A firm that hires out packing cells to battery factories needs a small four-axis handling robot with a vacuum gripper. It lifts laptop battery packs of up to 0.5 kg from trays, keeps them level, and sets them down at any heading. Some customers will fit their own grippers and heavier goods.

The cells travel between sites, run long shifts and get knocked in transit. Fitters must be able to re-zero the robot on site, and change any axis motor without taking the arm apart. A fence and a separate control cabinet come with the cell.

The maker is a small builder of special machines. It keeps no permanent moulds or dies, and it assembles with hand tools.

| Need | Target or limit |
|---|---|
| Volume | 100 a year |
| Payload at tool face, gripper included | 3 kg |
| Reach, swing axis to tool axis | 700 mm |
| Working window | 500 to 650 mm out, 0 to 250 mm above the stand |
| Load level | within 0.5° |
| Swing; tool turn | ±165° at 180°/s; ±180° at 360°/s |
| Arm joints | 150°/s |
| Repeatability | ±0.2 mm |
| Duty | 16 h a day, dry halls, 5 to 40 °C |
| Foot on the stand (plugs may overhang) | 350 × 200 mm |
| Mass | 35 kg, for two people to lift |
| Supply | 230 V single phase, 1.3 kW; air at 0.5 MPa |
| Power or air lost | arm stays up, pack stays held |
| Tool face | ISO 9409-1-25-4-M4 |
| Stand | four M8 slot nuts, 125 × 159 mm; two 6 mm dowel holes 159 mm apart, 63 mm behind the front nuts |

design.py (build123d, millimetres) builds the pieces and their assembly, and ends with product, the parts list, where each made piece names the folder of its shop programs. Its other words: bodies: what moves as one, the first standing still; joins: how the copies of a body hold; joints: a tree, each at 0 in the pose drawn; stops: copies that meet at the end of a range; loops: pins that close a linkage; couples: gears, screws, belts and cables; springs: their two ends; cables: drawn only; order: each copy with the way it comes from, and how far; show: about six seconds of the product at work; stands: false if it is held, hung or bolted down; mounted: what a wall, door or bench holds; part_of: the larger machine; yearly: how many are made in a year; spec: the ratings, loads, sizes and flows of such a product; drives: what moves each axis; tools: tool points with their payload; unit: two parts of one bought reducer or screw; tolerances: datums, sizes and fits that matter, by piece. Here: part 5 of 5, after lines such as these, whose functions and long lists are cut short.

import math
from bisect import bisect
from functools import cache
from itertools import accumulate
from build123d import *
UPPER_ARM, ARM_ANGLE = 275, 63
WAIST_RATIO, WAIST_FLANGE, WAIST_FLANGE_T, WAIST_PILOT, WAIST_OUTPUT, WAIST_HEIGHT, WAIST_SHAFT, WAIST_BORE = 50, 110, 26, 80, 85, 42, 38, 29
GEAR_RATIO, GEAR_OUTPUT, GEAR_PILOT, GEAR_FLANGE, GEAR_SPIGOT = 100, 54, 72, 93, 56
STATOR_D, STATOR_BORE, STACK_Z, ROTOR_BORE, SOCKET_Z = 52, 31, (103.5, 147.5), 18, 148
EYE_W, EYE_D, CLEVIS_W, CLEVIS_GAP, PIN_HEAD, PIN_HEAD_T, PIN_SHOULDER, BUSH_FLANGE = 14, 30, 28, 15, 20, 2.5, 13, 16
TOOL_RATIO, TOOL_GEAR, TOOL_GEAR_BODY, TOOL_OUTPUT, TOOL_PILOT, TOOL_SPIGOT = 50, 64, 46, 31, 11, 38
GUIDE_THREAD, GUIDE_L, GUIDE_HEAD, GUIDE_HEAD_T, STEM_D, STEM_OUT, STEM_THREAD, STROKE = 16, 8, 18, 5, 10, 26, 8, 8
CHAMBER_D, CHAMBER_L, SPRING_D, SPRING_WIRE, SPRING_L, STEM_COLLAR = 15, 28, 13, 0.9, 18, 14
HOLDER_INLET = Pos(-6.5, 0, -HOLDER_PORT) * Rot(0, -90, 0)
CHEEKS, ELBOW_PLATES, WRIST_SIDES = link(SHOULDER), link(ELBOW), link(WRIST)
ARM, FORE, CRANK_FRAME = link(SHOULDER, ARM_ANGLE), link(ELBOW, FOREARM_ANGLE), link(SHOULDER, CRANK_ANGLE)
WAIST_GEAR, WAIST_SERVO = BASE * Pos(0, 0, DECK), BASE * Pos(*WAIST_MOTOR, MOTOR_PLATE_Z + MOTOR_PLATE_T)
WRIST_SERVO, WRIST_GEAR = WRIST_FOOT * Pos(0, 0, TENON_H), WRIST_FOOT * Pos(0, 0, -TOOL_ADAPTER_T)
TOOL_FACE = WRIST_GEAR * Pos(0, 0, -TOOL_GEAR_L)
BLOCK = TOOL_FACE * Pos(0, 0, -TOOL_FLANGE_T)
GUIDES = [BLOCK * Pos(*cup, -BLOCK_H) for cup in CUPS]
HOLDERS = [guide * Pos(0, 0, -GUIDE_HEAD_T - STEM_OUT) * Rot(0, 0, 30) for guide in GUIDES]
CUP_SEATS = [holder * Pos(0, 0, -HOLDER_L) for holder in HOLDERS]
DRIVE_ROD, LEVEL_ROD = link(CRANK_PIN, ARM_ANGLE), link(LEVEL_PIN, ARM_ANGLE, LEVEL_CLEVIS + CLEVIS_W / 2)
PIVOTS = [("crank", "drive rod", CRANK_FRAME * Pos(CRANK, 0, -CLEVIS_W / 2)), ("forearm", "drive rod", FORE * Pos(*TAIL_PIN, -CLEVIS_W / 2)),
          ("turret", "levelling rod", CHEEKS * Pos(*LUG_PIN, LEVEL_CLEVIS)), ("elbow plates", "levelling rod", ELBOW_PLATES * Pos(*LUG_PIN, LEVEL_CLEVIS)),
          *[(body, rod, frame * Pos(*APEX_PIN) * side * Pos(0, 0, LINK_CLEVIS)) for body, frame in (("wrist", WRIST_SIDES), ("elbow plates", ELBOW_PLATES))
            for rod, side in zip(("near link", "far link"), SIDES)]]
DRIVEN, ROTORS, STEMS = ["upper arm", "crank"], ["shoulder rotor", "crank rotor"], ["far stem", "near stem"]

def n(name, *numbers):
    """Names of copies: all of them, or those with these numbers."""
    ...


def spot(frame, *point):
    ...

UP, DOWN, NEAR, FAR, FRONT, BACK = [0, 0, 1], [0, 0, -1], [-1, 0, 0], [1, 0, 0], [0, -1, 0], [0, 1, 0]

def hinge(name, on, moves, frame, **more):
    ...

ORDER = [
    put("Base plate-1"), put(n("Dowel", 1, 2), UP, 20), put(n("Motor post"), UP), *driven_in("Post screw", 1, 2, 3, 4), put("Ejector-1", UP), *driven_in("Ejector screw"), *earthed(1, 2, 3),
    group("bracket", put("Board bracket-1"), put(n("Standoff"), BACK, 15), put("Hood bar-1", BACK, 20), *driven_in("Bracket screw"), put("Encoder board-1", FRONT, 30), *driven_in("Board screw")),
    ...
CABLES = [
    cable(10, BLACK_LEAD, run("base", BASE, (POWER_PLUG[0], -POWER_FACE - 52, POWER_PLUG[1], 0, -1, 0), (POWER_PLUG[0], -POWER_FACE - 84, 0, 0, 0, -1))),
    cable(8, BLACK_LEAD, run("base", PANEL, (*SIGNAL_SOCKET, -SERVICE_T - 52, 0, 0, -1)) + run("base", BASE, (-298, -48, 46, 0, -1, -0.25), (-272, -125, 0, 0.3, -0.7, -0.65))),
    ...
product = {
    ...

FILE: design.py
    "joints": [
        hinge("waist", "base", "turret", WAIST_GEAR, range=[-165, 165]),  # the controller's limits; each end of the column's groove meets the buffered stop pin 3 degrees later
        # The arm meets a buffer 1 degree past the foot of its range and 2 past its head; the rear one keeps it 19 degrees from the levelling rod's dead point.
        # Shoulder and crank limit each other to 50 to 175 degrees between the arms, with a buffer at each end; each range is given at one setting of the other
        hinge("shoulder", "turret", "upper arm", ARM, range=[5 - ARM_ANGLE, 130 - ARM_ANGLE], after={"crank": 18}),
        hinge("crank", "turret", "crank", CRANK_FRAME, range=[-64, 50], after={"shoulder": -18}),  # it meets a buffer 1 degree past each end
        hinge("elbow", "upper arm", "forearm", FORE),
        hinge("elbow plates", "upper arm", "elbow plates", ELBOW_PLATES),
        hinge("drive rod", "crank", "drive rod", DRIVE_ROD),
        hinge("levelling rod", "turret", "levelling rod", LEVEL_ROD),
        *[hinge(rod, fork, rod, at * Pos(0, 0, CLEVIS_W / 2)) for fork, rod, at in PIVOTS[6:]],
        hinge("wrist", "forearm", "wrist", WRIST_SIDES),
        hinge("tool", "wrist", "tool", TOOL_FACE, range=[-180, 180]),  # both tubes hang in loops that are long enough for half a turn each way, and the stems swivel
        hinge("waist input", "base", "waist input", WAIST_GEAR),
        hinge("waist rotor", "base", "waist rotor", WAIST_SERVO),
        hinge("shoulder rotor", "turret", "shoulder rotor", CHEEKS * Pos(0, 0, SOCKET_Z)),
        hinge("crank rotor", "turret", "crank rotor", CHEEKS * Pos(0, 0, -SOCKET_Z)),
        hinge("wrist rotor", "wrist", "wrist rotor", WRIST_SERVO),
        *[{"name": stem, "type": "slide", "on": "tool", "moves": stem, "at": spot(guide, 0, 0, 0), "axis": UP, "range": [0, STROKE]} for stem, guide in zip(STEMS, GUIDES)],
    ],
    "loops": [{"between": [rod, fork], "at": spot(at, 0, 0, CLEVIS_W / 2), "axis": NEAR} for fork, rod, at in (PIVOTS[k] for k in (1, 3, 4, 5))],
    "stops": [{"joint": stem, "at": at, "between": [f"Cup stem-{k}", other]} for k, stem in enumerate(STEMS, 1) for at, other in ((0, f"Stem guide-{k}"), (STROKE, "Tool block-1"))],
    "springs": [{"copy": f"Stem spring-{k}", "from": ["tool", spot(guide, 0, 0, CHAMBER_L)], "to": [stem, spot(guide, 0, 0, CHAMBER_L - SPRING_L)]} for k, (stem, guide) in enumerate(zip(STEMS, GUIDES), 1)],
    "couples": [
        {"follows": "waist input", "drive": "waist", "ratio": -WAIST_RATIO, "between": ["Waist wave generator-1", "Waist flexspline-1"], "unit": True},
        {"follows": "waist rotor", "drive": "waist input", "between": ["Motor pulley-1", "Gear pulley-1"], "belt": "Belt-1"},
        *[{"follows": rotor, "drive": joint, "ratio": -GEAR_RATIO, "between": [f"Shoulder wave generator-{k}", f"Shoulder flexspline-{k}"], "unit": True}
          for k, (rotor, joint) in enumerate(zip(ROTORS, ("shoulder", "crank")), 1)],
        {"follows": "wrist rotor", "drive": "tool", "ratio": -TOOL_RATIO, "between": ["Wrist wave generator-1", "Wrist flexspline-1"], "unit": True},
    ],
    # The gears set the ratings: each motor could give more, and its driver limits it to the gear's peak.
    "drives": [
        {"joint": "waist", "by": ["Waist stator-1", "Waist rotor-1"], "rated": 39, "peak": 98, "speed": 180, "brake": True},
        {"joint": "shoulder", "by": ["Shoulder stator-1", "Shoulder rotor-1"], "rated": 40, "peak": 82, "speed": 150, "brake": True},
        {"joint": "crank", "by": ["Shoulder stator-2", "Shoulder rotor-2"], "rated": 40, "peak": 82, "speed": 150, "brake": True},
        {"joint": "tool", "by": ["Wrist stator-1", "Wrist rotor-1"], "rated": 5.4, "peak": 18, "speed": 360, "brake": False},
    ],
    # The rating is the flange's. The two cups hold 129 N: a pack of 1 kg at full acceleration, with a factor of 2; a heavier one needs a lower acceleration or larger cups.
    "tools": [{"on": "Tool flange-1", "at": spot(BLOCK, 0, 0, 0), "payload_kg": 3}],
    "cables": CABLES,
    "order": ORDER,
    "show": [
        {"move": {"shoulder": -14, "crank": -10, "tool": 90}, "seconds": 0.8},
        {"move": {"far stem": 5, "near stem": 5}, "seconds": 0.3},
        {"move": {"shoulder": 18, "crank": 16, "far stem": 0, "near stem": 0}, "seconds": 1},
        {"move": {"waist": 90, "tool": -90}, "seconds": 1.3},
        {"move": {"shoulder": -40, "crank": -8}, "seconds": 1},
        {"move": {"shoulder": 10, "crank": 10}, "seconds": 0.8},
        {"move": {"waist": 0, "tool": 0, "shoulder": 0, "crank": 0}, "seconds": 1.3},
    ],
    "part_of": "battery-pack handling cell",
    "stands": False,
    "mounted": ["Base plate-1", *n("Anchor screw")],
    "spec": {"grams": 24500, "volts": 230, "watts": 1300, "loads": [{"on": "Tool block-1", "newtons": 30, "way": DOWN}],
             # The cups' lines carry vacuum, 0.8 bar below the air outside, not pressure
             "flows": [{"of": "air", "bar": 0.8, "in": spot(seat, 0, 0, -9), "out": spot(holder * HOLDER_INLET, 0, 0, 6), "bore": 1.5} for seat, holder in zip(CUP_SEATS, HOLDERS)]},
}
